**Motorised polar alignment platform**

**Who needs it and why**
- An integrator builds remote observatories, each for one customer's site.
- The platform sits between the pier and an equatorial telescope mount. It turns in azimuth and tilts in altitude until the mount's axis points at the celestial pole.
- Nobody is on site. A computer measures the error on the sky and sends corrections.

**What it must do**
- Carry 25 kg, with its centre of gravity up to 30 mm off the platform's axis and 300 mm above its top.
- Tilt at least 2.5° up and down.
- Turn at least 60° either way, because the pier's bolts may face any direction.
- Move in steps of 1 arcsecond or finer.
- Swing 60° in azimuth, or cross the full altitude range, within 30 s.
- Without power, hold against gusts of 20 N·m tipping and 5 N·m about the vertical, and stay within 1 arcminute.

**What it must fit**
- Pier: one central M12 stud, or three M8 bolts on a 150 mm circle.
- Mount adapter: two M6 bolts 164 mm apart, and four M5 bolts at 31° either side of the diameter square to that pair. The M5 bolts sit at 84.5 mm radius, give or take 4 mm.
- Supply: 12 V DC, 2 A at most, by a 5.5 × 2.1 mm plug. Data: USB Type B.

**Limits**
- Height 120 mm at any tilt.
- Round body within 220 mm diameter; nothing sweeps beyond 150 mm radius.
- Mass 5.5 kg.
- Outdoors at night, with dew and grit.

**Business**
- 50 a year.
- A premium product: steadiness comes before cost, but the price must still suit a single-site job.
- The maker is a small CNC machine shop. It can't pay for moulds or casting patterns, and one fitter assembles each unit.

# The design

## What the telescope does to the platform

The payload weighs 25 × 9.81 = 245 N. At 3° of tilt, a centre of gravity 337 mm above a hinge 37 mm under the top face shifts 18 mm sideways. With the allowed 30 mm offset it can lie 48 mm off the axis. That gives 12 N·m, and the gust adds 20, so the azimuth bearing sees about 32 N·m.

The platform must also stand still without power, so both drives must resist being driven backwards.

## Turning to any direction in 1 arcsecond steps

| Azimuth drive | At the brief's limits | Verdict |
|---|---|---|
| Screw on a 90 mm arm | 60° either way needs 156 mm of travel | too long |
| Worm and wheel, 90 mm radius | 0.03 mm of play is 69 arcsec | lost at every reversal unless sprung and set by hand |
| Strain-wave reducer, 100:1, on the motor | 0.9° / 16 / 100 = 2.0 arcsec a step | too coarse |
| The same with a 5:1 belt | 0.41 arcsec a step | chosen |

The belt runs on 16 and 80 teeth. At 300 motor rpm the turret turns 3.6°/s.

The reducer is rated at 7.8 N·m against the gust's 5. The motor's driver is set to 0.4 A, so the motor gives 0.088 N·m. Through 500:1 at 63% that is 28 N·m, the reducer's peak, so a stall should stay near it.

The reducer also twists. At about 5500 N·m/rad, typical for this size, the gust's 5 N·m turns the table by 190 arcsec, three times what is allowed. Before release, a spring-applied brake must be added to clamp the turntable straight to the base disc whenever the azimuth rests; its grip of at least 5 N·m, its stiffness, its current and its share of the 11 mm of height and 0.55 kg still spare have to be worked out.

One crossed-roller ring, 80 × 96 × 8 mm, carries weight and tipping together. Two thin 80 mm ball bearings would be 12 mm taller and bring the tilted table to about 121 mm, past the height limit.

## Tilting 25 kg in a low box

| Altitude drive | At the brief's limits | Verdict |
|---|---|---|
| Upright screw jack | motor 42, coupling 20 and stroke 9 mm leave too little height for an 11 mm nut and its bearings | doesn't fit |
| Level screw pushing a 15° wedge | 40 mm of travel lifts 10.7 mm | chosen |

The hinge could run through the centre. The lever would then be 56.5 mm, and a balanced load would rest on nothing: 0.05 mm of nut play would show as 49 arcsec at each reversal. I put the hinge 45.5 mm off centre and the wedge 56.5 mm out on the other side. The lever is 102 mm, a centred payload presses on the wedge with 11 N·m, and the same play is 27 arcsec.

The worst payload position and a gust together ask 43 N·m. That is 421 N at the roller, and × tan 15° gives 113 N along the screw. The motor's 0.12 N·m through a Tr8x2 screw at 35% efficiency gives 130 N. The screw's lead angle is 5.2°, so it should hold by friction.

The wedge's foot (53 mm), its travel (41), coupling (20) and motor (42) add up to 156 mm. Only 112 mm lies between the end blocks, and a 220 mm body would give about 133. The motor therefore stands outside and sweeps 135 mm radius.

The roller's 26 mm tyre reaches 11.5 mm up into a window in the top plate. Under a solid plate it would cost that much height. The price is dew on the wedge, so wedge and tyres are hardened stainless steel.

## Keeping the table down in a gust

At full upward tilt the payload can pass 2.5 mm beyond the hinge. Then nothing but a hold-down resists the gust. A second roller runs under a flange of the wedge, on a rocker hung between the table's cheeks. Two springs of 71 N at 2:1 press it up with 284 N; at 87 mm from the hinge that holds 24.7 N·m, against 20.6 needed.

Its track slopes 13°, because it is nearer to the hinge than the 15° ramp. The springs' length then hardly changes over the travel. Under a greater overload the rocker's tail meets the top plate after the main roller has lifted 0.5 mm.

The two rollers' pinch cancels along the screw. That spares the motor, but it also leaves the nut without preload.

## Fifty sets without moulds

| Pieces | Material | Process and what it asks |
|---|---|---|
| Base disc, turntable, top plate | aluminium 6061-T6, anodised | milled from plate; 6 mm pocket corners, on hidden faces |
| End blocks, cheeks, rocker, motor bracket | aluminium 6061-T6, anodised | milled from bar |
| Hub, reducer housing and cap | aluminium 6061-T6, anodised | turned, then drilled |
| Covers, clamp ring | aluminium 6061-T6, anodised | laser-cut flat, countersunk in a jig |
| Wedge, roller tyres | stainless 420 | milled or turned, hardened, ground; ramp and track need open ends |
| Lead screw, lock nut, axles, hinge pin, pivot screw, input shaft | stainless 303 | turned; flats and slots milled |
| Bearing retainer | stainless 304 | laser-cut |
| Springs | stainless 304 | coiled |
| Controller board | FR4 | etched and soldered |

The main bought parts are the reducer set, crossed-roller ring, ball bearings, two NEMA 14 motors, pulleys and belt, a 9 mm rail with two carriages, lead nut, coupling, home switch, stop switch and connectors.

## Leads that turn with the turret

The board, both motors and the home switch all ride on the turntable, so no inner lead crosses a joint. The altitude motor's lead enters through a grommet and is clipped to the turntable. The user's two leads do cross the azimuth and hang slack. A slip ring would buy nothing for moves of 60°.

## Building from the turntable outwards

1. Fit dowels, rail, carriages and wedge to the turntable.
2. Add the socket block and lead screw. Tighten the nut's screws only once the screw runs in its bearings, so that the nut finds its own centre. Add the motor block.
3. Fit board, switch and reducer housing; then, from below, hub, bearing, clamp ring and base disc.
4. Fit the altitude motor, cheeks and rocker, then the reducer, azimuth motor and belt.
5. Fit upper covers, springs and top plate. Turn the pivot screw in until the hinge has no play, and lock it. Lower covers go on last.

The lower covers come off by themselves. The board comes out only after the top plate, upper covers, rocker and one cheek.

## Check against the brief

| Target | Verdict |
|---|---|
| 25 kg at the worst position | met by the altitude drive, narrowly: 113 N needed before rolling friction, 130 N rated; bearings and structure to be tested under load |
| Tilt 2.5° each way | met: 3.0° |
| Turn 60° either way | met: endless, but the user's leads must follow; no stop keeps them from winding up, so the software must count the turns and remember them without power |
| Steps of 1 arcsec | met as commanded: 0.41 azimuth, 0.17 altitude; that every microstep moves the table is to be tested |
| Moves within 30 s | met: 17 s for 60°, 7 s for the full tilt |
| Hold 20 N·m tipping, unpowered | met against lift-off: 24.7 against 20.6 N·m; the screw's hold by friction is to be tested |
| Hold 5 N·m about the vertical, unpowered | to be tested: it rests on motor detent and reducer friction until the brake is added |
| Stay within 1 arcmin | not met in azimuth: the reducer twists 190 arcsec in the gust; altitude to be tested: nut play alone is 27 arcsec when the load reverses; flexing comes on top and has to be calculated |
| Pier, mount, supply and data fittings | met: M12 thread, three M8 on 150 mm; 6.6 mm holes 164 mm apart, slots at 31° for 84.5 ± 5 mm; 5.5 × 2.1 mm jack, USB Type B |
| Supply of 2 A at most | not shown: the draw of both motors and the brake together is to be worked out |
| Height 120 mm | met: 101 level, 109 at full tilt |
| Body 220 mm, sweep 150 mm radius | met: 204 mm over the motor block's corner, and 135 mm |
| Mass 5.5 kg | met before the brake is added: the nominal is 4.5 kg, but adding up the pieces gives nearer 4.95; the brake must fit in the rest, so the first unit is weighed |
| Dew and grit | to be tested: a lip guards the azimuth seam, but the box isn't sealed and its window is open; the board needs a protective coating, and the window a thin lid in the 1.5 mm above the tyre |
| No moulds or patterns | met: all made pieces are milled, turned, cut, coiled or etched |
| Price | open, as it's not costed: parts, machining and the fitter's hours must be added up before release |

Two more trade-offs remain. Neither axis has an encoder, so accuracy depends on the camera. The platform itself has no stop button: software, or pulling the supply, stops both axes. That is too little for a fitter with fingers under the top plate when a distant computer tilts it, as the gap over the end blocks closes from 15 to 9 mm. Each unit therefore ships with a latching stop switch for 12 V DC and 2 A, boxed, with a socket for the supply's plug and a lead to the platform's jack. It is strapped to the pier within reach and marked to be pressed before hands go in, because the screw won't let a trapped finger out. The model still lacks the azimuth brake, the window's lid and the board's coating. It also leaves out the stop switch, which must be ordered on top of the model's parts.

design.py (build123d, millimetres) builds the pieces and their assembly, and ends with product, the parts list, where each made piece names the folder of its shop programs. Its other words: bodies: what moves as one, the first standing still; joins: how the copies of a body hold; joints: a tree, each at 0 in the pose drawn; stops: copies that meet at the end of a range; couples: gears, screws, belts and cables; followers: pushed along until they touch; springs: their two ends; cables: drawn only; order: each copy with the way it comes from, and how far; show: about six seconds of the product at work; in_place: wound, tied or threaded where it sits; carries: the load of its use; yearly: how many are made in a year; spec: the ratings, loads, sizes and flows of such a product; lead: screwed in along its way; drives: what moves each axis; tools: tool points with their payload; unit: two parts of one bought reducer or screw. Part 1 of 3:

FILE: design.py
"""Motorised platform: strain-wave azimuth, screw and wedge altitude."""

import math

from build123d import *


# ---- Threads and holes ----
PITCH = {3: 0.5, 4: 0.7, 5: 0.8, 6: 1, 8: 1.25, 12: 1.75}
TAP_DRILL = {3: 2.5, 4: 3.3, 5: 4.2, 6: 5, 8: 6.8, 12: 10.2}
CLEARANCE = {3: 3.4, 4: 4.5, 5: 5.5, 6: 6.6}
COUNTERBORE = {5: 10, 6: 11}
COUNTERSINK = {3: 6.9, 4: 9.2}
DRILL_POINT = 140
REAM_STOCK, REAM_RUN = 0.2, 1
FIT, PRESS = 0.02, 0.03  # a spigot's clearance and a press fit's interference, both on the shaft
LEAD_IN = 0.4
DOWEL_D, DOWEL_TIGHT, DOWEL_L, DOWEL_DEPTH = 4, 3.98, 10, 5.5

# ---- Discs ----
DISC_D, RIM_CHAMFER = 200, 0.6
BASE_T, SEAM, TURNTABLE_T, TOP_T = 15, 0.4, 14, 13
DECK = BASE_T + TURNTABLE_T
LIP_ID, LIP_OD, LIP_H, LIP_GAP = 182, 188, 2, 0.5  # grit lip
FLOOR_T = 4  # under the lightening pockets
WELL_Z, RIB_W, RIBS, POCKET_ID, POCKET_OD, POCKET_R = 10, 16, 6, 92, 174, 6
SEGMENT_Y = 64  # the turntable's pockets lie beyond this
TRIPOD_THREAD, PIER_THREAD, PIER_PCD, PIER_HOLES = 12, 8, 150, 3  # M12 tripod stud or M8 pier bolts

# ---- Azimuth bearing: RA8008 crossed-roller ring ----
RING_ID, RING_OD, RING_W, RING_INNER_SHOULDER, RING_OUTER_SHOULDER = 80, 96, 8, 83.5, 90.5
HUB_FLANGE_T, HUB_PILOT_D, HUB_PILOT_H, HUB_PCD, HUB_SCREWS, HUB_SINK = 2, 30, 2, 62, 6, 7
PILOT_RELIEF_D, PILOT_RELIEF_DEPTH = 24, 0.5  # in the base's pilot, under the tips of the flexspline's screws
NIP = 0.2  # both rings stand so far out of their seats, so that the screws clamp them
RING_Z, RING_SEAT = BASE_T - NIP, RING_W - NIP
HUB_T = RING_W + HUB_FLANGE_T
HUB_ROOM = HUB_T + 0.5
CLAMP_OD, CLAMP_T, CLAMP_PCD, CLAMP_SCREWS, CLAMP_THREAD = 118, 4, 104, 8, 7.5

# ---- Azimuth reducer: size 14 strain-wave component set, 100:1 ----
REDUCER_RATIO = 100
SPLINE_D, SPLINE_T, SPLINE_PILOT_D, SPLINE_PCD, SPLINE_SCREWS = 50, 6, 38, 44, 6
CUP_L, CUP_D, CUP_BOSS_D, CUP_BOSS_T, CUP_BORE, CUP_PCD, CUP_SCREWS = 17.5, 35.3, 23, 2.4, 11, 17, 6
CUP_DOWEL_D, CUP_DOWEL_TIGHT, CUP_DOWEL_L, CUP_DOWEL_PCD = 3, 2.98, 10, 18.5  # two dowels carry the output torque, captive between the base's pilot and the screws' heads
DIAMOND_D, DIAMOND_W, DIAMOND_LAND = 2.97, 2.4, 1  # their heads are relieved along the radius, as the pilot centres the flexspline
WAVE_HUB_D, WAVE_HUB_BELOW, WAVE_HUB_ABOVE = 14, 3.5, 11  # from the circular spline's seat
SPIGOT_H = 2
CUP_Z = BASE_T + HUB_T
SPLINE_Z = CUP_Z + CUP_L
HOUSING_D, HOUSING_PILOT_D, HOUSING_PCD, HOUSING_THREAD = 56, 42, 50, 7.5
HOUSING_H = SPLINE_Z - DECK
CAP_T, CAP_ROOM, CAP_H, CAP_BOSS_D, CAP_THREAD = 11, 7.2, 14.8, 22, 9
CAP_Z = SPLINE_Z + SPLINE_T
INPUT_D, INPUT_L, COLLAR_D, COLLAR_T, FLAT = 6, 42, 8, 1, 0.5
INPUT_BEARING_D, INPUT_BEARING_W, INPUT_FLANGE_D, INPUT_FLANGE_T = 15, 5, 17, 1.2  # F696
SHIM_T = 0.5
INPUT_Z = SPLINE_Z - WAVE_HUB_BELOW
COLLAR_AT = WAVE_HUB_BELOW + WAVE_HUB_ABOVE
INPUT_FLATS = ((9.5, 14), (35, INPUT_L))

# ---- Azimuth belt: GT2, 6 wide, 100 teeth ----
BELT_PITCH, BELT_W, BELT_BACK, PITCH_LINE = 2, 6, 0.6, 0.25
SMALL_TEETH, LARGE_TEETH, BELT_CENTRES = 16, 80, 47.6
PULLEY_FACE, PULLEY_FLANGE_T, PULLEY_HUB_H = 7, 1, 7
PULLEY_Z = CAP_Z + CAP_H + INPUT_FLANGE_T + SHIM_T
BELT_Z = PULLEY_Z + PULLEY_FLANGE_T + PULLEY_FACE / 2

# ---- Motors: NEMA 14 flange ----
MOTOR_W, MOTOR_HOLES, MOTOR_PILOT_D, MOTOR_PILOT_H, SHAFT_D = 35.2, 26, 22, 2, 5
MOTOR_SEAT = MOTOR_PILOT_H + 0.5
MOTOR_FRONT, MOTOR_REAR, MOTOR_CORNER, STACK_CORNER = 8, 11, 2.5, 6
ALT_MOTOR_L, ALT_SHAFT_L, TIE_SINK, TIE_THREAD = 42, 15, 2, 6
AZ_MOTOR_L, AZ_SHAFT_L, AZ_MOTOR_THREAD = 28, 24, 4
BRACKET_W, BRACKET_T, BRACKET_H = 35, 4.5, 28.5
BRACKET_LEG_X, BRACKET_END_X, BRACKET_R = 22.8, 41.5, 5.2
BRACKET_SLOT_X, BRACKET_SLOT_Y, BRACKET_ADJUST, BRACKET_THREAD = 37, (-7, 7), 1.5, 8.5  # belt tension

# ---- Box ----
BLOCK_X, BLOCK_T, BLOCK_W, BLOCK_H, BLOCK_R = 56, 15, 143, 44, 5
SOCKET_CHAMFER, MOTOR_CHAMFER = 2, 1
BULGE_Y, BULGE_LOW, BULGE_HIGH, BULGE_TOP_Y = -74.5, 6, 36, -68
BLOCK_SCREW_Y, BLOCK_SINK, BLOCK_THREAD, BLOCK_DOWEL_Y = 52, 5.5, 9, 14
DOWEL_SLOT_L = 5  # a block's near dowel locates it, and the far one only clocks it, in a slot
BAY_LOW, BAY_HIGH, BAY_DEPTH, BAY_R = 5, 26, 12, 4
SOCKET_BAY_Y, MOTOR_BAY_Y = (-35, 45), (8, 45)
COVER_T, COVER_SINK_D, COVER_THREAD = 3, 7.5, 6.5
LOWER_COVER_L, LOWER_COVER_H, LOWER_COVER_R, COVER_GAP = 131, 35, 3, 0.3
LOWER_SCREW_X, LOWER_SCREW_H = 60.5, (5.5, 29.5)
REBATE_L, REBATE_H, REBATE_R = 10, LOWER_COVER_H + COVER_GAP, 3.2  # the covers are let in flush
LOWER_COVER_Y = BLOCK_W / 2 - COVER_T
USB_Y, USB_W, USB_H, USB_L, USB_PLAY, USB_R = -10, 12, 11, 16.3, 0.4, 1.2  # USB Type B receptacle
JACK_Y, JACK_D, JACK_HOLE_D, JACK_NUT_D, JACK_NUT_T = -28, 8, 8.2, 12, 4  # 5.5 x 2.1 panel jack, M8 x 0.75
GROMMET_Y, GROMMET_H, GROMMET_D, MOTOR_LEAD_D = -26, 12, 13, 3  # the hole passes the motor's plug

# ---- Altitude: lead screw and guide ----
SCREW_Y, SCREW_H = -56.5, 21.5
LEVER, HINGE_H = 102, 35
HINGE_Y = SCREW_Y + LEVER
SCREW_Z, HINGE_Z = DECK + SCREW_H, DECK + HINGE_H
WEDGE_ANGLE, STROKE = 15, 40
OVERRUN = 0.3  # from each end of the stroke to its stop
END_STOP = STROKE / 2 + OVERRUN
TILT = math.degrees(math.asin(END_STOP * math.tan(math.radians(WEDGE_ANGLE)) / LEVER))
THRUST_D, THRUST_W = 13, 4  # 695, a pair
THRUST_SHIM_T, THRUST_NIP = 0.2, 0.3  # the retainer clamps the outer rings on a shim, so the lock nut can take up all play
THRUST_PAIR = 2 * THRUST_W + THRUST_SHIM_T
THRUST_SEAT, THRUST_X = THRUST_PAIR - THRUST_NIP, THRUST_NIP - BLOCK_X
RETAINER_T, RETAINER_W, RETAINER_H, RETAINER_TOP, RETAINER_R, RETAINER_BORE, RETAINER_THREAD = 2, 23.5, 18, 7, 3, 10, 7
RETAINER_HOLES = ((-8.5, -3.5), (8.5, 3.5))
COUPLING_X, COUPLING_D, COUPLING_L, COUPLING_HUB, COUPLING_ROOM = 48, 14, 20, 6, 15
LEAD_D, LEAD, LEAD_ROOT_D, LEAD_ANGLE, LEAD_TIP = 8, 2, 5.5, 30, 0.6  # Tr8x2
LEAD_THREAD_L, LEAD_RELIEF_D, LEAD_RELIEF_L, LEAD_TAIL_L, LEAD_NOSE_L = 58, 5.3, 4, 7.5, 13.8
LEAD_BODY_L = COUPLING_X - THRUST_X
LEAD_FLAT = LEAD_BODY_L + 1
LEAD_RELIEF = (LEAD_BODY_L - LEAD_THREAD_L - LEAD_RELIEF_L, LEAD_BODY_L - LEAD_THREAD_L)
LOCK_PITCH, LOCK_RELIEF_D, LOCK_RELIEF = 0.5, 4.2, (-8.8, -7.7)  # M5 x 0.5
LOCK_NUT_D, LOCK_NUT_L, LOCK_COLLAR_D, LOCK_COLLAR_L, LOCK_SLOT_W, LOCK_SLOT_H, LOCK_HOLE_D = 9.6, 6.8, 7.5, 0.8, 1.5, 1.2, 10
NUT_D, NUT_L, NUT_FLANGE_D, NUT_FLANGE_W, NUT_FLANGE_T, NUT_HOLES, NUT_THREAD = 12, 7.5, 24, 14, 3.5, 18, 5.5
NUT_ROOT_D, NUT_PLAY = 8.5, 0.05  # the screw is cut to suit its nut
RAIL_W, RAIL_H, RAIL_L, RAIL_PITCH, RAIL_HOLES, RAIL_SUNK, RAIL_THREAD = 9, 6.5, 110, 20, 5, 1, 6  # MGN9
RAIL_ROOM = 0.2  # the rail lies against the near wall of its groove, and is so far clear of the other
CARRIAGE_W, CARRIAGE_L, CARRIAGE_H, CARRIAGE_HOLES, CARRIAGE_THREAD = 20, 28.9, 10, (10, 15), 3  # MGN9C
CARRIAGE_XS = (-20, 11)  # one under each end of the ramp
RAIL_Z = DECK - RAIL_SUNK
WEDGE_Z = RAIL_Z + CARRIAGE_H

# ---- Altitude hinge: two 698 bearings, which the pivot screw preloads against each other ----
HINGE_BEARING_D, HINGE_BEARING_W, HINGE_TIGHT, HINGE_SEAT, HINGE_BORE = 19, 6, 18.98, 6.5, 16
PIN_D, PIN_SHANK_L, PIN_HOLE, PIN_FLANGE_D = 8, 9.5, 10, 11
PIVOT_D, PIVOT_PITCH, PIVOT_L, PIVOT_END_D, PIVOT_SLOT_W, PIVOT_SLOT_H = 12, 1, 23.5, 10.6, 1.5, 2  # M12 x 1

# ---- Table ----
CHEEK_INNER, CHEEK_T, CHEEK_W, CHEEK_H = 42, 13.5, 136, 24
CHEEK_X = 48  # the line of its screws
CHEEK_BOSS_R, CHEEK_BLEND, RELIEF_Y, RELIEF_W, RELIEF_DEPTH = 12.5, 6, -50, 25, 3.7
CHEEK_OUTER = CHEEK_INNER + CHEEK_T
PIVOT_X = CHEEK_OUTER - HINGE_SEAT + HINGE_BEARING_W
PIN_FLANGE_T = BLOCK_X - PIVOT_X
UPPER_COVER_L, UPPER_COVER_R, UPPER_SCREW_H = 106, 1, (4.5, 18)
UPPER_COVER_Y, UPPER_REBATE_L = CHEEK_W / 2 - COVER_T, UPPER_COVER_L / 2 + COVER_GAP - CHEEK_INNER
TOP_Z = HINGE_Z + CHEEK_H
TOP_SCREW_Y, TOP_SINK, TOP_THREAD = 30, 6.2, 11
SLOT_RADIUS, SLOT_ANGLE, SLOT_L, SLOT_W = 84.5, 31, 16, 6
TOP_HOLE_Y, TOP_HOLE_D = 82, 6.6
WINDOW_L, WINDOW_W, WINDOW_R = 30, 10, 3
TOP_POCKET_W, TOP_POCKET_Y, TOP_POCKET_DEPTH = 58, (-26, 63), 7
TYRE_D, TYRE_W, TYRE_CROWN, ROLLER_DROP = 26, 7, 25, 1.5
ROLLER_BEARING_D, ROLLER_BEARING_W = 22, 7  # 608
TYRE_BORE = ROLLER_BEARING_D + 0.03  # bonded with retaining compound, so that the bearing keeps its play
AXLE_D, AXLE_NOSE_L, AXLE_BODY_D, AXLE_BODY_L, AXLE_BACK = 8, 11, 11, 24, 4
AXLE_HOLES, AXLE_THREAD, AXLE_FLATS = (9, 19), 8, (-8.2, 1, 4.5)
CLIP_GROOVE_D, CLIP_GROOVE_W, CLIP_T, CLIP_D = 6, 0.75, 0.7, 12  # DIN 6799 6
ROLLER_Z = TOP_Z - ROLLER_DROP
AXLE_Y = SCREW_Y + ROLLER_BEARING_W / 2

# ---- Wedge: the roller runs on its ramp, and the counter roller on the track under its flange ----
WEDGE_THICK, WEDGE_THIN, WEDGE_RIB_W, WEDGE_R, WEDGE_BLEND = -25, 20, 8, 2.6, 0.5
WEDGE_WINDOW_H, WEDGE_BORE, PILLAR_X, PILLAR_Y = 12.6, 9, (-9.6, 0.6), (-7.5, 8.5)  # the nut floats in its window until it is tightened
FOOT_T, FOOT_SIDE, FOOT_LIP = 5.5, 10.5, 1.5  # the lip lies against both carriages; M3 x 8 stays off the floor of their threads
FLANGE_T, FLANGE_EDGE, FLANGE_ROOT, DRIVER_HOLE_D = 6, 17.5, 0.6, 5
TRACK_ANGLE = 13  # flatter than the ramp, as it is nearer to the hinge
CAM_X, CAM_ANGLE = -25.5, 30  # the foot's corner presses the home switch
STOP_D, STOP_L, STOP_Y, STOP_H = 4, 24, -47, 12  # the foot ends its travel on this pin and on the bearing retainer
STOP_X, FOOT_END, FOOT_NEAR = WEDGE_THIN + END_STOP, THRUST_X + RETAINER_T + END_STOP, -CARRIAGE_W / 2 - FOOT_LIP
STOP_DEPTH = STOP_X + STOP_L - BLOCK_X
NUT_H = SCREW_Z - WEDGE_Z
RAMP_H = ROLLER_Z - WEDGE_Z - TYRE_D / 2 / math.cos(math.radians(WEDGE_ANGLE))
TRACK_H = RAMP_H - FLANGE_T

# ---- Hold-down: two springs of 71 N on a 2:1 rocker pinch the wedge between the rollers, which holds the table against 25 N m ----
ROCKER_Y, ROCKER_DROP, COUNTER_ARM, SPRING_ARM, ROCKER_TAIL = -22, 8, 19.5, 39, 45.5
ROCKER_GAP = 1  # an overload closes it at the tail, so the roller can lift 0.5 at most
ROCKER_X, ROCKER_ARM_W, ROCKER_H, ROCKER_WALL, ROCKER_R = 35.5, 12.6, 12, 7.5, 6
ROCKER_LUG_R, ROCKER_WEB_ANGLE, NOTCH_W, NOTCH_H = 9, 35, 20, 10.5  # the notch passes the roller's axle
ROCKER_PIN_D, ROCKER_PIN_L, ROCKER_PIN_SLIP, ROCKER_BORE = 6, 24, 6.03, 6.1
COUNTER_X, COUNTER_HEAD_D, COUNTER_HEAD_T, COUNTER_AXLE_L = -5, 11, 1.5, 14.5
SPRING_D, SPRING_WIRE, SPRING_COILS, SPRING_FREE, SPRING_SEAT_D, SPRING_SEAT = 9, 1.4, 7, 25.5, 9.5, 9
ROCKER_Z, ROCKER_TOP = TOP_Z - ROCKER_DROP, ROCKER_DROP - ROCKER_GAP
ROCKER_W, ROCKER_FRONT = 2 * ROCKER_X + ROCKER_ARM_W, TYRE_W / 2 + SHIM_T - COUNTER_ARM
ROCKER_SWING = math.degrees(ROCKER_GAP / ROCKER_TAIL)
COUNTER_Y = ROCKER_Y - COUNTER_ARM
COUNTER_Z = WEDGE_Z + TRACK_H - COUNTER_X * math.tan(math.radians(TRACK_ANGLE)) - TYRE_D / 2 / math.cos(math.radians(TRACK_ANGLE))
COUNTER_DROP = ROCKER_Z - COUNTER_Z
SPRING_Y, SPRING_LOW, SPRING_HIGH = ROCKER_Y + SPRING_ARM, TOP_Z - ROCKER_GAP - SPRING_SEAT, TOP_Z + SPRING_SEAT

# ---- Controller ----
BOARD_T, STANDOFF_H, STANDOFF_THREAD, BOARD_HOLE_D, BOARD_R = 1.6, 8, 7, 3.2, 1
BOARD_OUTLINE = ((-67, -18.5), (-49, -18.5), (-49, -33), (-30, -33), (-30, 64), (-55, 64), (-55, 42), (-67, 42))
BOARD_HOLES = ((-45, -29), (-52, 3), (-51, 60), (-34, 60))
HEADER_X, HEADER_PITCH = -34.5, 2.5  # JST XH
HEADERS = {"power": (2, -27.5), "home": (3, -17), "altitude": (4, 18), "azimuth": (4, 42)}  # poles and y
BOARD_Z = DECK + STANDOFF_H
BOARD_TOP = BOARD_Z + BOARD_T
PORT_H = STANDOFF_H + BOARD_T + USB_H / 2
USB_X = -BLOCK_X - BLOCK_T + 0.3
USB_LEG_X, USB_LEG_SPAN, USB_LEG_D = 10.3, 12, 2.3  # the shell's legs, from the mouth
SWITCH_L, SWITCH_T, SWITCH_FRONT, SWITCH_BACK, SWITCH_HOLES = 18.5, 5.3, 4.6, 2.8, 13
PLUNGER_X, PLUNGER_D, PLUNGER_FREE, PLUNGER_TRAVEL = -2.8, 2, 7.2, 2.1  # it trips 0.8 +-0.2 in
SWITCH_X, PLUNGER_PRESSED = -42.5, 1.6  # it trips 2 before the end of the stroke, and then rides on the foot's side
SWITCH_Y = SCREW_Y + FOOT_SIDE + PLUNGER_FREE - PLUNGER_PRESSED
CLIP_XS, CLIP_Y = (15, -5), -37


def circle_of(diameter, count, start=0):
    return [(diameter / 2 * math.cos(a := math.radians(start + 360 * k / count)), diameter / 2 * math.sin(a)) for k in range(count)]


def corners(length, width):
    return [(sx * length / 2, sy * width / 2) for sx in (-1, 1) for sy in (-1, 1)]


HUB_HOLES = circle_of(HUB_PCD, HUB_SCREWS)
PIER_POINTS = circle_of(PIER_PCD, PIER_HOLES, 90)
CLAMP_HOLES = circle_of(CLAMP_PCD, CLAMP_SCREWS, 180 / CLAMP_SCREWS)
CUP_HOLES = circle_of(CUP_PCD, CUP_SCREWS)
CUP_DOWEL_ANGLE = 180 / CUP_SCREWS
CUP_DOWELS = circle_of(CUP_DOWEL_PCD, 2, CUP_DOWEL_ANGLE)
SPLINE_HOLES = circle_of(SPLINE_PCD, SPLINE_SCREWS)
HOUSING_HOLES = circle_of(HOUSING_PCD, SPLINE_SCREWS, 180 / SPLINE_SCREWS)
BLOCK_HOLES = corners(2 * BLOCK_X + BLOCK_T, 2 * BLOCK_SCREW_Y)
BLOCK_DOWELS = corners(2 * BLOCK_X + BLOCK_T, 2 * BLOCK_DOWEL_Y)
RAIL_POINTS = [(RAIL_PITCH * (k - RAIL_HOLES // 2), SCREW_Y) for k in range(RAIL_HOLES)]
BRACKET_POINTS = [(BRACKET_SLOT_X, BELT_CENTRES + y) for y in BRACKET_SLOT_Y]
MOTOR_POINTS = corners(MOTOR_HOLES, MOTOR_HOLES)
WEDGE_HOLES = [(carriage + x, y) for carriage in CARRIAGE_XS for x, y in corners(*CARRIAGE_HOLES)]
DRIVER_HOLES = [(x, y) for x, y in WEDGE_HOLES if y > 0]
SWITCH_POINTS = [(SWITCH_X + s * SWITCH_HOLES / 2, SWITCH_Y) for s in (-1, 1)]
SPRING_POINTS = [(s * ROCKER_X, SPRING_Y) for s in (-1, 1)]
TOP_HOLES = corners(2 * CHEEK_X, 2 * TOP_SCREW_Y)
TOP_DOWELS = [(-CHEEK_X, 0), (CHEEK_X, 0)]
SLOT_ANGLES = (SLOT_ANGLE, 180 - SLOT_ANGLE, 180 + SLOT_ANGLE, -SLOT_ANGLE)
LOWER_COVER_HOLES = [(s * LOWER_SCREW_X, h) for s in (-1, 1) for h in LOWER_SCREW_H]
UPPER_COVER_HOLES = [(s * CHEEK_X, h) for s in (-1, 1) for h in UPPER_SCREW_H]

X, Y, Z = Vector(1, 0, 0), Vector(0, 1, 0), Vector(0, 0, 1)
ON_BASE = (Align.CENTER, Align.CENTER, Align.MIN)
UNDER_TOP = (Align.CENTER, Align.CENTER, Align.MAX)


def at(x, y, z, out=Z):
    """A place whose z points along out."""
    return Plane((x, y, z), x_dir=Y if abs(out.X) else X, z_dir=out).location


def turned(profile):
    """A solid of revolution about z through (diameter, z) points."""
    with BuildPart() as part:
        with BuildSketch(Plane.XZ):
            Polygon(*[(d / 2, z) for d, z in profile], align=None)
        revolve(axis=Axis.Z)
    return part.part


# ---- Hole forms: each opens at z = 0 and runs toward -z ----
def point(d):
    return d / 2 / math.tan(math.radians(DRILL_POINT / 2))


def tapped(size, depth):
    core, drilled = TAP_DRILL[size], depth + 2 * PITCH[size]
    return turned([(0, 0), (size, 0), (size, -depth), (core, -depth), (core, -drilled), (0, -drilled - point(core))])


def reamed(d, depth):
    core, drilled = round(d - REAM_STOCK, 1), depth + REAM_RUN
    return turned([(0, 0), (d, 0), (d, -depth), (core, -depth), (core, -drilled), (0, -drilled - point(core))])


def plain(d, depth):
    return turned([(0, 0), (d, 0), (d, -depth), (0, -depth)])


def seat(d, depth):
    return turned([(0, 0), (d + 2 * LEAD_IN, 0), (d, -LEAD_IN), (d, -depth), (0, -depth)])


def counterbored(size, sink, depth):
    return turned([(0, 0), (COUNTERBORE[size], 0), (COUNTERBORE[size], -sink), (CLEARANCE[size], -sink), (CLEARANCE[size], -depth), (0, -depth)])


def countersunk(size, across, depth):
    return turned([(0, 0), (across, 0), (CLEARANCE[size], (CLEARANCE[size] - across) / 2), (CLEARANCE[size], -depth), (0, -depth)])


def holes(form, places):
    with Locations(*places):
        add(form, mode=Mode.SUBTRACT)


# ---- Outlines ----
def base_pocket():
    """The pocket between two ribs, on +x."""
    with BuildSketch() as sketch:
        Circle(POCKET_OD / 2)
        Circle(POCKET_ID / 2, mode=Mode.SUBTRACT)
        for side in (-1, 1):
            with Locations(Rot(0, 0, side * 180 / RIBS) * Pos(0, side * (DISC_D - RIB_W) / 2)):
                Rectangle(2 * DISC_D, DISC_D, mode=Mode.SUBTRACT)
        fillet(sketch.vertices(), POCKET_R)
    return sketch.sketch


def turntable_pocket():
    """The segment on +y."""
    with BuildSketch() as sketch:
        Circle(POCKET_OD / 2)
        with Locations((0, SEGMENT_Y)):
            Rectangle(DISC_D, DISC_D, align=(Align.CENTER, Align.MIN), mode=Mode.INTERSECT)
        fillet(sketch.vertices(), POCKET_R)
    return sketch.sketch


def rail_groove():
    with BuildSketch() as sketch:
        with Locations((0, SCREW_Y + RAIL_ROOM / 2)):
            SlotCenterToCenter(RAIL_L, RAIL_W + RAIL_ROOM)
    return sketch.sketch


def dowel_slot(way):
    """In an end block's underside; it points at the other dowel."""
    with BuildSketch() as sketch:
        with Locations((way * BLOCK_T / 2, BLOCK_DOWEL_Y)):
            SlotOverall(DOWEL_SLOT_L, DOWEL_D + FIT, rotation=90)
    return sketch.sketch


def block_outline(bulge):
    """An end block seen from +x."""
    side = BLOCK_W / 2
    near = [(BULGE_TOP_Y, BLOCK_H), (BULGE_Y, BULGE_HIGH), (BULGE_Y, BULGE_LOW)] if bulge else [(-side, BLOCK_H)]
    with BuildSketch() as sketch:
        Polygon((-side, 0), (side, 0), (side, BLOCK_H), *near, align=None)
        fillet([v for v in sketch.vertices().group_by(Axis.Y)[-1] if v.X > 0 or not bulge], BLOCK_R)
    return sketch.sketch


def rebate_outline(way):
    """The room for a lower cover's end, seen from -y; it runs out at the block's inner face and underside."""
    with BuildSketch() as sketch:
        with Locations((way * (REBATE_L - 2 * REBATE_R) / 2, REBATE_H)):
            RectangleRounded(REBATE_L + 2 * REBATE_R, REBATE_H + 2 * REBATE_R, REBATE_R, align=(Align.CENTER, Align.MAX))
    return sketch.sketch


def cheek_outline():
    with BuildSketch() as sketch:
        Rectangle(CHEEK_W, CHEEK_H, align=(Align.CENTER, Align.MIN))
        with Locations((HINGE_Y, 0)):
            Circle(CHEEK_BOSS_R)
        fillet([v for v in sketch.vertices() if abs(v.Y) < 0.01 and abs(v.X) < CHEEK_W / 2 - 1], CHEEK_BLEND)
    return sketch.sketch


def rocker_front():
    """The cross wall with its web and lug, seen from -y."""
    low, half = ROCKER_TOP - ROCKER_H, math.radians(ROCKER_WEB_ANGLE)
    apex = -COUNTER_DROP - ROCKER_LUG_R / math.sin(half)
    spread = (low - apex) * math.tan(half)
    with BuildSketch() as sketch:
        with Locations((0, low)):
            Rectangle(ROCKER_W, ROCKER_H, align=(Align.CENTER, Align.MIN))
        Polygon((COUNTER_X, apex), (COUNTER_X + spread, low), (COUNTER_X - spread, low), align=None)
        fillet(sketch.vertices().sort_by(Axis.Y)[0], ROCKER_LUG_R)
        fillet([sketch.vertices().sort_by_distance((COUNTER_X + s * spread, low))[0] for s in (-1, 1)], ROCKER_R)
        with Locations((0, ROCKER_TOP)):
            RectangleRounded(NOTCH_W, 2 * NOTCH_H, ROCKER_R, mode=Mode.SUBTRACT)
    return sketch.sketch


def rocker_opening():
    """The room between the arms, seen from above; it runs out at the tail."""
    back = ROCKER_FRONT + ROCKER_WALL
    with BuildSketch() as sketch:
        with Locations((0, back)):
            RectangleRounded(ROCKER_W - 2 * ROCKER_ARM_W, ROCKER_TAIL - back + ROCKER_R + 1, ROCKER_R, align=(Align.CENTER, Align.MIN))
    return sketch.sketch


def bracket_outline():
    inner, outer, top = BRACKET_LEG_X, BRACKET_LEG_X + BRACKET_T, BRACKET_H + BRACKET_T
    with BuildSketch() as sketch:
        Polygon((inner, 0), (BRACKET_END_X, 0), (BRACKET_END_X, BRACKET_T), (outer, BRACKET_T), (outer, top), (-BRACKET_W / 2, top), (-BRACKET_W / 2, BRACKET_H), (inner, BRACKET_H), align=None)
        fillet([sketch.vertices().sort_by_distance(p)[0] for p in ((outer, BRACKET_T), (inner, BRACKET_H), (outer, top))], BRACKET_R)
    return sketch.sketch


def ramp(x):
    return RAMP_H - x * math.tan(math.radians(WEDGE_ANGLE))


def track(x):
    return TRACK_H - x * math.tan(math.radians(TRACK_ANGLE))


def wedge_outline(stock=0):
    """Seen from -y, before its sides are relieved."""
    sill = NUT_H - WEDGE_WINDOW_H / 2
    with BuildSketch() as sketch:
        Polygon((FOOT_END, -FOOT_LIP), (WEDGE_THIN, -FOOT_LIP), (WEDGE_THIN, ramp(WEDGE_THIN) + stock), (WEDGE_THICK, ramp(WEDGE_THICK) + stock), (WEDGE_THICK, sill), (FOOT_END, sill), align=None)
        fillet(sketch.vertices().sort_by_distance((WEDGE_THICK, sill))[0], 2 * WEDGE_R)
    return sketch.sketch


def wedge_relief(left, right, low, high, r=WEDGE_R):
    """Between two values of x, from a height up to the function high."""
    with BuildSketch() as sketch:
        Polygon((left, low), (right, low), (right, high(right)), (left, high(left)), align=None)
        fillet(sketch.vertices(), r)
    return sketch.sketch


def wedge_reliefs(stock=0):
    """Those of the near side and those of the far side, each with its name, its outline and the y of its floor. stock stays on the track."""
    wide, run = 2 * WEDGE_R, WEDGE_R + 1
    whole, ends = (FOOT_END - 2 * run, WEDGE_THIN + 2 * run), ((FOOT_END - run, PILLAR_X[0]), (PILLAR_X[1], WEDGE_THIN + run))
    over, root, lintel = (lambda x: ramp(x) + run), (lambda x: track(x) - FLANGE_ROOT), (lambda x: NUT_H + WEDGE_WINDOW_H / 2)
    near = [("pillar", wedge_relief(*whole, FOOT_T, over, wide), PILLAR_Y[0]),
            *[("rib", wedge_relief(*span, FOOT_T, over), -WEDGE_RIB_W / 2) for span in ends],
            *[("window", wedge_relief(*span, NUT_H - WEDGE_WINDOW_H / 2, lintel), WEDGE_RIB_W / 2 + 2 * WEDGE_BLEND) for span in ends]]
    far = [("track", wedge_relief(*whole, -FOOT_LIP - run, lambda x: track(x) - stock, wide), FOOT_SIDE),
           ("pillar", wedge_relief(*whole, FOOT_T, root, wide), PILLAR_Y[1]),
           *[("rib", wedge_relief(*span, FOOT_T, root), WEDGE_RIB_W / 2) for span in ends]]
    return near, far


def cam_line():
    """The ends of the bevel on the foot's corner."""
    return (CAM_X, FOOT_SIDE), (FOOT_END, FOOT_SIDE - (CAM_X - FOOT_END) * math.tan(math.radians(CAM_ANGLE)))


def lower_cover_outline():
    with BuildSketch() as sketch:
        with Locations((0, COVER_GAP)):
            Rectangle(LOWER_COVER_L, LOWER_COVER_H - COVER_GAP, align=(Align.CENTER, Align.MIN))
        fillet(sketch.vertices().group_by(Axis.Y)[-1], LOWER_COVER_R)
        fillet(sketch.vertices().group_by(Axis.Y)[0], UPPER_COVER_R)
    return sketch.sketch


def upper_cover_outline():
    with BuildSketch() as sketch:
        RectangleRounded(UPPER_COVER_L, CHEEK_H - COVER_GAP, UPPER_COVER_R, align=(Align.CENTER, Align.MIN))
    return sketch.sketch


def retainer_outline():
    with BuildSketch() as sketch:
        with Locations((0, RETAINER_TOP)):
            RectangleRounded(RETAINER_W, RETAINER_H, RETAINER_R, align=(Align.CENTER, Align.MAX))
    return sketch.sketch


def tyre_crown(stock=0):
    """(diameter, z) at the edges and the middle of the tread."""
    drop = TYRE_CROWN - math.sqrt(TYRE_CROWN**2 - (TYRE_W / 2) ** 2)
    return [(TYRE_D + 2 * (stock - drop), -TYRE_W / 2), (TYRE_D + 2 * stock, 0), (TYRE_D + 2 * (stock - drop), TYRE_W / 2)]


# ---- Base ----
def make_base_disc():
    c, rim, lip, pilot = RIM_CHAMFER, BASE_T - SEAM, BASE_T + LIP_H, BASE_T + HUB_PILOT_H
    with BuildPart() as part:
        add(turned([(0, 0), (DISC_D - 2 * c, 0), (DISC_D, c), (DISC_D, rim - c), (DISC_D - 2 * c, rim), (LIP_OD, rim), (LIP_OD, lip), (LIP_ID, lip), (LIP_ID, WELL_Z),
                    (RING_INNER_SHOULDER, WELL_Z), (RING_INNER_SHOULDER, RING_Z), (HUB_PILOT_D - FIT, RING_Z), (HUB_PILOT_D - FIT, pilot - LEAD_IN), (HUB_PILOT_D - FIT - 2 * LEAD_IN, pilot), (0, pilot)]))
        with BuildSketch(Plane.XY.offset(FLOOR_T)):
            with PolarLocations(0, RIBS):
                add(base_pocket())
        extrude(amount=WELL_Z - FLOOR_T, mode=Mode.SUBTRACT)
        holes(plain(PILOT_RELIEF_D, PILOT_RELIEF_DEPTH), [at(0, 0, pilot)])
        holes(plain(TRIPOD_THREAD, pilot), [at(0, 0, pilot)])
        holes(plain(PIER_THREAD, WELL_Z), [at(x, y, WELL_Z) for x, y in PIER_POINTS])
        holes(counterbored(5, HUB_SINK, BASE_T), [at(x, y, 0, -Z) for x, y in HUB_HOLES])
    return part.part


def make_hub():
    c, recess, ring, pilot = LEAD_IN, HUB_PILOT_H + 0.5, RING_ID - FIT, CUP_BORE - FIT
    with BuildPart() as part:
        add(turned([(0, recess), (HUB_PILOT_D, recess), (HUB_PILOT_D, c), (HUB_PILOT_D + 2 * c, 0), (ring - 2 * c, 0), (ring, c), (ring, RING_SEAT), (RING_INNER_SHOULDER, RING_SEAT),
                    (RING_INNER_SHOULDER, HUB_T), (pilot, HUB_T), (pilot, HUB_T + SPIGOT_H - c), (pilot - 2 * c, HUB_T + SPIGOT_H), (0, HUB_T + SPIGOT_H)]))
        holes(plain(5, HUB_T), [at(x, y, HUB_T) for x, y in HUB_HOLES])
        holes(plain(4, HUB_T), [at(x, y, HUB_T) for x, y in CUP_HOLES])
        holes(plain(CUP_DOWEL_TIGHT, HUB_T), [at(x, y, HUB_T) for x, y in CUP_DOWELS])
    return part.part


# ---- Turret ----
def make_turntable():
    c, top, groove = RIM_CHAMFER, TURNTABLE_T, LIP_H + LIP_GAP
    inner, outer = LIP_ID - 2 * LIP_GAP, LIP_OD + 2 * LIP_GAP
    with BuildPart() as part:
        add(turned([(RING_OD + 2 * LEAD_IN, 0), (inner, 0), (inner, groove), (outer, groove), (outer, 0), (DISC_D - 2 * c, 0), (DISC_D, c), (DISC_D, top - c), (DISC_D - 2 * c, top),
                    (HOUSING_PILOT_D + 2 * LEAD_IN, top), (HOUSING_PILOT_D, top - LEAD_IN), (HOUSING_PILOT_D, HUB_ROOM), (RING_OUTER_SHOULDER, HUB_ROOM), (RING_OUTER_SHOULDER, RING_SEAT), (RING_OD, RING_SEAT), (RING_OD, LEAD_IN)]))
        with BuildSketch():
            with PolarLocations(0, 2):
                add(turntable_pocket())
        extrude(amount=top - FLOOR_T, mode=Mode.SUBTRACT)
        with BuildSketch(Plane.XY.offset(top)):
            add(rail_groove())
        extrude(amount=-RAIL_SUNK, mode=Mode.SUBTRACT)
        holes(tapped(4, CLAMP_THREAD), [at(x, y, 0, -Z) for x, y in CLAMP_HOLES])
        holes(countersunk(3, COUNTERSINK[3], top - HUB_ROOM), [at(x, y, HUB_ROOM, -Z) for x, y in HOUSING_HOLES])
        holes(counterbored(5, BLOCK_SINK, top), [at(x, y, 0, -Z) for x, y in BLOCK_HOLES])
        holes(reamed(DOWEL_TIGHT, DOWEL_DEPTH), [at(x, y, top) for x, y in BLOCK_DOWELS])
        holes(tapped(3, RAIL_THREAD), [at(x, y, top - RAIL_SUNK) for x, y in RAIL_POINTS])
        holes(tapped(4, BRACKET_THREAD), [at(x, y, top) for x, y in BRACKET_POINTS])
        holes(tapped(3, STANDOFF_THREAD), [at(x, y, top) for x, y in (*BOARD_HOLES, *SWITCH_POINTS)])
    return part.part


def make_clamp_ring():
    with BuildPart() as part:
        with BuildSketch():
            Circle(CLAMP_OD / 2)
            Circle(RING_OUTER_SHOULDER / 2, mode=Mode.SUBTRACT)
        extrude(amount=CLAMP_T)
        holes(countersunk(4, COUNTERSINK[4], CLAMP_T), [at(x, y, CLAMP_T) for x, y in CLAMP_HOLES])
    return part.part


def make_reducer_housing():
    c, pilot, top = LEAD_IN, HOUSING_PILOT_D - FIT, HOUSING_H
    with BuildPart() as part:
        add(turned([(SPLINE_PILOT_D, -SPIGOT_H), (pilot - 2 * c, -SPIGOT_H), (pilot, c - SPIGOT_H), (pilot, 0), (HOUSING_D, 0), (HOUSING_D, top - c), (HOUSING_D - 2 * c, top), (SPLINE_PILOT_D + 2 * c, top), (SPLINE_PILOT_D, top - c)]))
        holes(tapped(3, HOUSING_THREAD), [at(x, y, 0, -Z) for x, y in HOUSING_HOLES])
        holes(tapped(3, CAP_THREAD), [at(x, y, top) for x, y in SPLINE_HOLES])
    return part.part


def make_reducer_cap():
    c, bore = LEAD_IN, INPUT_BEARING_D
    with BuildPart() as part:
        add(turned([(SPLINE_D + 2 * c, -SPIGOT_H), (HOUSING_D, -SPIGOT_H), (HOUSING_D, CAP_T - c), (HOUSING_D - 2 * c, CAP_T), (CAP_BOSS_D, CAP_T), (CAP_BOSS_D, CAP_H), (bore + 2 * c, CAP_H), (bore, CAP_H - c),
                    (bore, CAP_ROOM + c), (bore + 2 * c, CAP_ROOM), (SPLINE_PILOT_D, CAP_ROOM), (SPLINE_PILOT_D, 0), (SPLINE_D, 0), (SPLINE_D, c - SPIGOT_H)]))
        holes(plain(CLEARANCE[3], CAP_T), [at(x, y, CAP_T) for x, y in SPLINE_HOLES])
    return part.part


def make_input_shaft():
    c, d = LEAD_IN, INPUT_D - FIT / 2
    with BuildPart() as part:
        add(turned([(0, 0), (d - 2 * c, 0), (d, c), (d, COLLAR_AT), (COLLAR_D, COLLAR_AT), (COLLAR_D, COLLAR_AT + COLLAR_T), (d, COLLAR_AT + COLLAR_T), (d, INPUT_L - c), (d - 2 * c, INPUT_L), (0, INPUT_L)]))
        for low, high in INPUT_FLATS:
            with Locations((INPUT_D / 2 - FLAT, 0, low)):
                Box(FLAT, INPUT_D, high - low, align=(Align.MIN, Align.CENTER, Align.MIN), mode=Mode.SUBTRACT)
    return part.part


def make_motor_bracket():
    top = BRACKET_H + BRACKET_T
    with BuildPart() as part:
        with BuildSketch(Plane.XZ):
            add(bracket_outline())
        extrude(amount=BRACKET_W / 2, both=True)
        holes(seat(MOTOR_PILOT_D + FIT, BRACKET_T), [at(0, 0, top)])
        holes(plain(CLEARANCE[3], BRACKET_T), [at(x, y, top) for x, y in MOTOR_POINTS])
        with BuildSketch():
            with Locations(*[(BRACKET_SLOT_X, y) for y in BRACKET_SLOT_Y]):
                SlotCenterToCenter(2 * BRACKET_ADJUST, CLEARANCE[4], rotation=90)
        extrude(amount=BRACKET_T, mode=Mode.SUBTRACT)
    return part.part


def end_block(way, edge, bay):
    """What both end blocks share. The inner face is x = 0, and the block lies toward way."""
    middle, cover_x = way * BLOCK_T / 2, way * (LOWER_SCREW_X - BLOCK_X)
    with BuildPart() as part:
        with BuildSketch(Plane.YZ):
            add(block_outline(bulge=way > 0))
        extrude(amount=way * BLOCK_T)
        chamfer([e for e in part.faces().sort_by(Axis.X)[-(way > 0)].edges() if e.center().Z > 1], edge)
        with BuildSketch(Plane.YZ):
            with Locations((bay[0], BAY_LOW)):
                RectangleRounded(bay[1] - bay[0], BAY_HIGH - BAY_LOW, BAY_R, align=Align.MIN)
        extrude(amount=way * BAY_DEPTH, mode=Mode.SUBTRACT)
        for s in (-1, 1):
            with BuildSketch(Plane.XZ.offset(s * LOWER_COVER_Y)):
                add(rebate_outline(way))
            extrude(amount=s * BLOCK_T, mode=Mode.SUBTRACT)
        holes(tapped(5, BLOCK_THREAD), [at(middle, s * BLOCK_SCREW_Y, 0, -Z) for s in (-1, 1)])
        holes(reamed(DOWEL_D, DOWEL_DEPTH), [at(middle, -BLOCK_DOWEL_Y, 0, -Z)])
        with BuildSketch():
            add(dowel_slot(way))
        extrude(amount=DOWEL_DEPTH, mode=Mode.SUBTRACT)
        holes(tapped(3, COVER_THREAD), [at(cover_x, s * LOWER_COVER_Y, h, s * Y) for s in (-1, 1) for h in LOWER_SCREW_H])
    return part.part


def make_socket_block():
    with BuildPart() as part:
        add(end_block(-1, SOCKET_CHAMFER, SOCKET_BAY_Y))
        with BuildSketch(Plane.YZ):
            with Locations((USB_Y, PORT_H)):
                RectangleRounded(USB_W + 2 * USB_PLAY, USB_H + 2 * USB_PLAY, USB_R)
        extrude(amount=-BLOCK_T, mode=Mode.SUBTRACT)
        holes(plain(JACK_HOLE_D, BLOCK_T), [at(0, JACK_Y, PORT_H, X)])
        holes(reamed(PIN_D, PIN_HOLE), [at(0, HINGE_Y, HINGE_H, X)])
        holes(seat(THRUST_D, THRUST_SEAT), [at(0, SCREW_Y, SCREW_H, X)])
        holes(plain(LOCK_HOLE_D, BLOCK_T), [at(0, SCREW_Y, SCREW_H, X)])
        holes(tapped(3, RETAINER_THREAD), [at(0, SCREW_Y + y, SCREW_H + z, X) for y, z in RETAINER_HOLES])
    return part.part


def make_motor_block():
    with BuildPart() as part:
        add(end_block(1, MOTOR_CHAMFER, MOTOR_BAY_Y))
        holes(seat(MOTOR_PILOT_D + FIT, MOTOR_SEAT), [at(BLOCK_T, SCREW_Y, SCREW_H, X)])
        holes(plain(COUPLING_ROOM, BLOCK_T), [at(BLOCK_T, SCREW_Y, SCREW_H, X)])
        holes(tapped(3, TIE_THREAD), [at(BLOCK_T, SCREW_Y + y, SCREW_H + z, X) for y, z in MOTOR_POINTS])
        holes(reamed(DOWEL_TIGHT, STOP_DEPTH), [at(0, STOP_Y, STOP_H, -X)])
        holes(plain(GROMMET_D, BLOCK_T), [at(BLOCK_T, GROMMET_Y, GROMMET_H, X)])
        holes(plain(PIVOT_D, BLOCK_T), [at(BLOCK_T, HINGE_Y, HINGE_H, X)])
    return part.part


def cover(outline, screws):
    with BuildPart() as part:
        with BuildSketch():
            add(outline)
        extrude(amount=COVER_T)
        holes(countersunk(3, COVER_SINK_D, COVER_T), [at(x, y, COVER_T) for x, y in screws])
    return part.part


def make_lower_cover():
    return cover(lower_cover_outline(), LOWER_COVER_HOLES)


def make_upper_cover():
    return cover(upper_cover_outline(), UPPER_COVER_HOLES)


def make_hinge_pin():
    """z = 0 is the shoulder at the bearing's inner ring."""
    c, d, shank, end = LEAD_IN, PIN_D - FIT / 2, PIN_D + PRESS, PIN_FLANGE_T + PIN_SHANK_L
    return turned([(0, -HINGE_BEARING_W), (d - 2 * c, -HINGE_BEARING_W), (d, c - HINGE_BEARING_W), (d, 0), (PIN_FLANGE_D, 0), (PIN_FLANGE_D, PIN_FLANGE_T),
                   (shank, PIN_FLANGE_T), (shank, end - c), (shank - 2 * c, end), (0, end)])


def make_pivot_screw():
    """z = 0 is the shoulder at the bearing's inner ring."""
    c, d, bevel = LEAD_IN, PIN_D - FIT / 2, (PIVOT_D - PIVOT_END_D) / 2
    with BuildPart() as part:
        add(turned([(0, -HINGE_BEARING_W), (d - 2 * c, -HINGE_BEARING_W), (d, c - HINGE_BEARING_W), (d, 0), (PIVOT_END_D, 0), (PIVOT_D, bevel), (PIVOT_D, PIVOT_L - bevel), (PIVOT_END_D, PIVOT_L), (0, PIVOT_L)]))
        with Locations((0, 0, PIVOT_L)):
            Box(2 * PIVOT_D, PIVOT_SLOT_W, PIVOT_SLOT_H, align=UNDER_TOP, mode=Mode.SUBTRACT)
    return part.part


# ---- Altitude drive ----
def thread_turn(root_d, width, open_d):
    """One turn of a Tr8x2 groove, from z = 0; width is at its root."""
    root, beyond = root_d / 2, open_d / 2
    mouth = width / 2 + abs(beyond - root) * math.tan(math.radians(LEAD_ANGLE / 2))
    with BuildPart() as part:
        with BuildLine() as helix:
            Helix(LEAD, LEAD, root)
        with BuildSketch(Plane.XZ) as groove:
            Polygon((root, -width / 2), (beyond, -mouth), (beyond, mouth), (root, width / 2), align=None)
        sweep(groove.sketch, path=helix.line, is_frenet=True)
    return part.part


def make_lead_screw():
    """z = 0 is the shoulder at the thrust bearings."""
    c, d, nose, end = LEAD_IN, SHAFT_D - FIT / 2, -LEAD_NOSE_L, LEAD_BODY_L + LEAD_TAIL_L
    (low, high), (relief, start) = LOCK_RELIEF, LEAD_RELIEF
    with BuildPart() as part:
        add(turned([(0, nose), (SHAFT_D - 2 * c, nose), (SHAFT_D, nose + c), (SHAFT_D, low), (LOCK_RELIEF_D, low), (LOCK_RELIEF_D, high), (d, high), (d, 0), (LEAD_D - 2 * c, 0), (LEAD_D, c),
                    (LEAD_D, relief), (LEAD_RELIEF_D, relief), (LEAD_RELIEF_D, start), (LEAD_D, start), (LEAD_D, LEAD_BODY_L - c), (LEAD_D - 2 * c, LEAD_BODY_L), (d, LEAD_BODY_L), (d, end - c), (d - 2 * c, end), (0, end)]))
        groove = thread_turn(LEAD_ROOT_D, LEAD_TIP, LEAD_D + 0.4)
        for z in range(-LEAD, LEAD_THREAD_L + LEAD, LEAD):
            add(Pos(0, 0, start + z) * groove, mode=Mode.SUBTRACT)
        with Locations((0, SHAFT_D / 2 - FLAT, LEAD_FLAT)):
            Box(SHAFT_D, FLAT, LEAD_TAIL_L, align=(Align.CENTER, Align.MIN, Align.MIN), mode=Mode.SUBTRACT)
    return part.part


def make_lock_nut():
    c = LEAD_IN
    with BuildPart() as part:
        add(turned([(SHAFT_D, 0), (LOCK_COLLAR_D, 0), (LOCK_COLLAR_D, LOCK_COLLAR_L), (LOCK_NUT_D, LOCK_COLLAR_L), (LOCK_NUT_D, LOCK_NUT_L - c), (LOCK_NUT_D - 2 * c, LOCK_NUT_L), (SHAFT_D, LOCK_NUT_L)]))
        with Locations((0, 0, LOCK_NUT_L)):
            Box(2 * LOCK_NUT_D, LOCK_SLOT_W, LOCK_SLOT_H, align=UNDER_TOP, mode=Mode.SUBTRACT)
    return part.part


def make_bearing_retainer():
    with BuildPart() as part:
        with BuildSketch():
            add(retainer_outline())
            Circle(RETAINER_BORE / 2, mode=Mode.SUBTRACT)
            with Locations(*RETAINER_HOLES):
                Circle(CLEARANCE[3] / 2, mode=Mode.SUBTRACT)
        extrude(amount=RETAINER_T)
    return part.part


def relief_form(outline, floor, side):
    """What is cut away from a side of the wedge down to y = floor, with a blend round the floor."""
    with BuildPart() as part:
        with BuildSketch(Plane.XZ.offset(-floor)):
            add(outline)
        extrude(amount=FLANGE_EDGE - FOOT_NEAR, dir=side)
        fillet(part.faces().sort_by(Axis((0, 0, 0), side))[0].edges(), WEDGE_BLEND)
    return part.part


def make_wedge():
    """The origin is level with the carriages, under the roller at mid-stroke."""
    with BuildPart() as part:
        with BuildSketch(Plane.XZ.offset(-FOOT_NEAR)):
            add(wedge_outline())
        extrude(amount=FLANGE_EDGE - FOOT_NEAR, dir=Y)
        for reliefs, side in zip(wedge_reliefs(), (-Y, Y)):
            for _, outline, floor in reliefs:
                add(relief_form(outline, floor, side), mode=Mode.SUBTRACT)
        with Locations((FOOT_END, FOOT_NEAR + FOOT_LIP, 0)):
            Box(WEDGE_THIN - FOOT_END, 2 * CARRIAGE_W, FOOT_LIP, align=(Align.MIN, Align.MIN, Align.MAX), mode=Mode.SUBTRACT)
        with BuildSketch():
            Polygon((FOOT_END, FOOT_SIDE), *reversed(cam_line()), align=None)
        extrude(amount=FOOT_T, mode=Mode.SUBTRACT)
        holes(plain(WEDGE_BORE, WEDGE_THIN - FOOT_END), [at(WEDGE_THIN, 0, NUT_H, X)])
        holes(tapped(3, NUT_THREAD), [at(WEDGE_THIN, 0, NUT_H + s * NUT_HOLES / 2, X) for s in (-1, 1)])
        holes(plain(CLEARANCE[3], FOOT_T), [at(x, y, FOOT_T) for x, y in WEDGE_HOLES])
        holes(plain(DRIVER_HOLE_D, 2 * FLANGE_T), [at(x, y, ramp(x) + FLANGE_T / 2) for x, y in DRIVER_HOLES])
    return part.part

# ---- Table ----
def cheek_body(way):
    """What both cheeks share. The inner face is x = 0, and the cheek lies toward way."""
    outer, line = way * CHEEK_T, way * (CHEEK_X - CHEEK_INNER)
    with BuildPart() as part:
        with BuildSketch(Plane.YZ):
            add(cheek_outline())
        extrude(amount=outer)
        with Locations(*[(0, s * CHEEK_W / 2, 0) for s in (-1, 1)]):
            Box(2 * UPPER_REBATE_L, 2 * COVER_T, CHEEK_H, align=ON_BASE, mode=Mode.SUBTRACT)
        holes(seat(HINGE_TIGHT, HINGE_SEAT), [at(outer, HINGE_Y, 0, way * X)])
        holes(plain(HINGE_BORE, CHEEK_T), [at(outer, HINGE_Y, 0, way * X)])
        holes(plain(ROCKER_PIN_SLIP, CHEEK_T), [at(outer, ROCKER_Y, CHEEK_H - ROCKER_DROP, way * X)])
        holes(plain(4, ROCKER_DROP), [at(line, ROCKER_Y, CHEEK_H)])
        holes(tapped(6, TOP_THREAD), [at(line, s * TOP_SCREW_Y, CHEEK_H) for s in (-1, 1)])
        holes(reamed(DOWEL_TIGHT, DOWEL_DEPTH), [at(line, 0, CHEEK_H)])
        holes(tapped(3, COVER_THREAD), [at(line, s * UPPER_COVER_Y, h, s * Y) for s in (-1, 1) for h in UPPER_SCREW_H])
    return part.part


def make_cheek():
    return cheek_body(1)


def make_relieved_cheek():
    """The wedge's thick end runs into its groove at the lowest tilt."""
    with BuildPart() as part:
        add(cheek_body(-1))
        with Locations((0, RELIEF_Y, 0)):
            Box(RELIEF_DEPTH, RELIEF_W, CHEEK_H, align=(Align.MAX, Align.CENTER, Align.MIN), mode=Mode.SUBTRACT)
    return part.part


def make_rocker():
    """The origin is the middle of its pivot. The arms pass either side of the large pulley."""
    with BuildPart() as part:
        with BuildSketch(Plane.XY.offset(ROCKER_TOP)):
            with Locations((0, ROCKER_FRONT + ROCKER_WALL)):
                Rectangle(ROCKER_W, ROCKER_TAIL - ROCKER_FRONT - ROCKER_WALL, align=(Align.CENTER, Align.MIN))
            add(rocker_opening(), mode=Mode.SUBTRACT)
        extrude(amount=-ROCKER_H)
        with BuildSketch(Plane.XZ.offset(-ROCKER_FRONT)):
            add(rocker_front())
        extrude(amount=ROCKER_WALL, dir=Y)
        holes(plain(ROCKER_BORE, ROCKER_W), [at(ROCKER_W / 2, 0, 0, X)])
        holes(seat(SPRING_SEAT_D, SPRING_SEAT), [at(x, SPRING_ARM, ROCKER_TOP) for x, _ in SPRING_POINTS])
        holes(plain(AXLE_D, ROCKER_WALL), [at(COUNTER_X, ROCKER_FRONT, -COUNTER_DROP, -Y)])
        holes(plain(4, ROCKER_LUG_R), [at(COUNTER_X, ROCKER_FRONT + ROCKER_WALL / 2, -COUNTER_DROP - ROCKER_LUG_R, -Z)])
    return part.part


def make_counter_axle():
    """z = 0 is the underside of its head."""
    c, d = LEAD_IN, AXLE_D - FIT / 2
    return turned([(0, -COUNTER_HEAD_T), (COUNTER_HEAD_D, -COUNTER_HEAD_T), (COUNTER_HEAD_D, 0), (d, 0), (d, COUNTER_AXLE_L - c), (d - 2 * c, COUNTER_AXLE_L), (0, COUNTER_AXLE_L)])


def make_top_plate():
    with BuildPart() as part:
        Cylinder(DISC_D / 2, TOP_T, align=ON_BASE)
        chamfer(part.edges().filter_by(GeomType.CIRCLE), RIM_CHAMFER)
        with BuildSketch():
            with Locations(*[Rot(0, 0, a) * Pos(SLOT_RADIUS, 0) for a in SLOT_ANGLES]):
                SlotOverall(SLOT_L, SLOT_W)
            with Locations((0, SCREW_Y)):
                RectangleRounded(WINDOW_L, WINDOW_W, WINDOW_R)
        extrude(amount=TOP_T, mode=Mode.SUBTRACT)
        with BuildSketch():
            with Locations((0, TOP_POCKET_Y[0])):
                RectangleRounded(TOP_POCKET_W, TOP_POCKET_Y[1] - TOP_POCKET_Y[0], POCKET_R, align=(Align.CENTER, Align.MIN))
        extrude(amount=TOP_POCKET_DEPTH, mode=Mode.SUBTRACT)
        holes(plain(TOP_HOLE_D, TOP_T), [at(0, s * TOP_HOLE_Y, TOP_T) for s in (-1, 1)])
        holes(counterbored(6, TOP_SINK, TOP_T), [at(x, y, TOP_T) for x, y in TOP_HOLES])
        holes(reamed(DOWEL_D, DOWEL_DEPTH), [at(x, y, 0, -Z) for x, y in TOP_DOWELS])
        holes(tapped(4, AXLE_THREAD), [at(0, AXLE_Y + y, 0, -Z) for y in AXLE_HOLES])
        holes(seat(SPRING_SEAT_D, SPRING_SEAT), [at(x, y, 0, -Z) for x, y in SPRING_POINTS])
    return part.part


def make_roller_axle():
    """z = 0 is the bearing's shoulder; the flats on -y lie against the top plate."""
    c, d, nose, groove = LEAD_IN, AXLE_D - FIT / 2, -AXLE_NOSE_L, -ROLLER_BEARING_W
    nose_flat, body_flat, head_flat = AXLE_FLATS
    with BuildPart() as part:
        add(turned([(0, nose), (d - 2 * c, nose), (d, nose + c), (d, groove - CLIP_GROOVE_W), (CLIP_GROOVE_D, groove - CLIP_GROOVE_W), (CLIP_GROOVE_D, groove), (d, groove), (d, 0), (AXLE_BODY_D, 0), (AXLE_BODY_D, AXLE_BODY_L), (0, AXLE_BODY_L)]))
        for y, z, ends in ((-ROLLER_DROP, nose_flat, (Align.MAX, Align.MAX)), (-ROLLER_DROP, body_flat, (Align.MAX, Align.MIN)), (AXLE_BACK, head_flat, (Align.MIN, Align.MIN))):
            with Locations((0, y, z)):
                Box(2 * AXLE_BODY_D, AXLE_BODY_D, AXLE_BODY_L, align=(Align.CENTER, *ends), mode=Mode.SUBTRACT)
        holes(plain(CLEARANCE[4], AXLE_BODY_D), [at(0, AXLE_BACK, z, Y) for z in AXLE_HOLES])
    return part.part


def make_roller_tyre():
    low, crown, high = [(d / 2, z) for d, z in tyre_crown()]
    bore = TYRE_BORE / 2
    with BuildPart() as part:
        with BuildSketch(Plane.XZ):
            with BuildLine():
                ThreePointArc(low, crown, high)
                Polyline(high, (bore + LEAD_IN, high[1]), (bore, high[1] - LEAD_IN), (bore, low[1]), low)
            make_face()
        revolve(axis=Axis.Z)
    return part.part


def make_spring():
    with BuildPart() as part:
        with BuildSketch():
            Circle(SPRING_D / 2)
            Circle(SPRING_D / 2 - SPRING_WIRE, mode=Mode.SUBTRACT)
        extrude(amount=SPRING_HIGH - SPRING_LOW)
    return part.part


def make_controller_board():
    with BuildPart() as part:
        with BuildSketch() as sketch:
            Polygon(*BOARD_OUTLINE, align=None)
            fillet(sketch.vertices(), BOARD_R)
            with Locations(*BOARD_HOLES):
                Circle(BOARD_HOLE_D / 2, mode=Mode.SUBTRACT)
            with Locations(*[(USB_X + USB_LEG_X, USB_Y + s * USB_LEG_SPAN / 2) for s in (-1, 1)]):
                Circle(USB_LEG_D / 2, mode=Mode.SUBTRACT)
        extrude(amount=BOARD_T)
    return part.part


# ---- Bought: screws and small parts ----
CAP_HEAD = {3: (5.5, 2.5), 4: (7, 3), 5: (8.5, 4), 6: (10, 5)}  # ISO 4762: head, key
FLAT_HEAD = {3: (6.72, 2), 4: (8.96, 2.5)}  # ISO 10642: head, key
SET_KEY = {3: 1.5, 4: 2}  # ISO 4026


def keyed(profile, top, key, depth):
    with BuildPart() as part:
        add(turned(profile))
        with BuildSketch(Plane.XY.offset(top)):
            RegularPolygon(key / 2, 6, major_radius=False)
        extrude(amount=-depth, mode=Mode.SUBTRACT)
    return part.part


def cap_screw(d, length):
    (head, key), c = CAP_HEAD[d], d / 10
    return keyed([(0, -length), (d - 2 * c, -length), (d, c - length), (d, 0), (head, 0), (head, d - c), (head - 2 * c, d), (0, d)], d, key, 0.55 * d)


def flat_screw(d, length):
    (head, key), c = FLAT_HEAD[d], d / 10
    return keyed([(0, -length), (d - 2 * c, -length), (d, c - length), (d, (d - head) / 2), (head, 0), (0, 0)], 0, key, 0.44 * d)
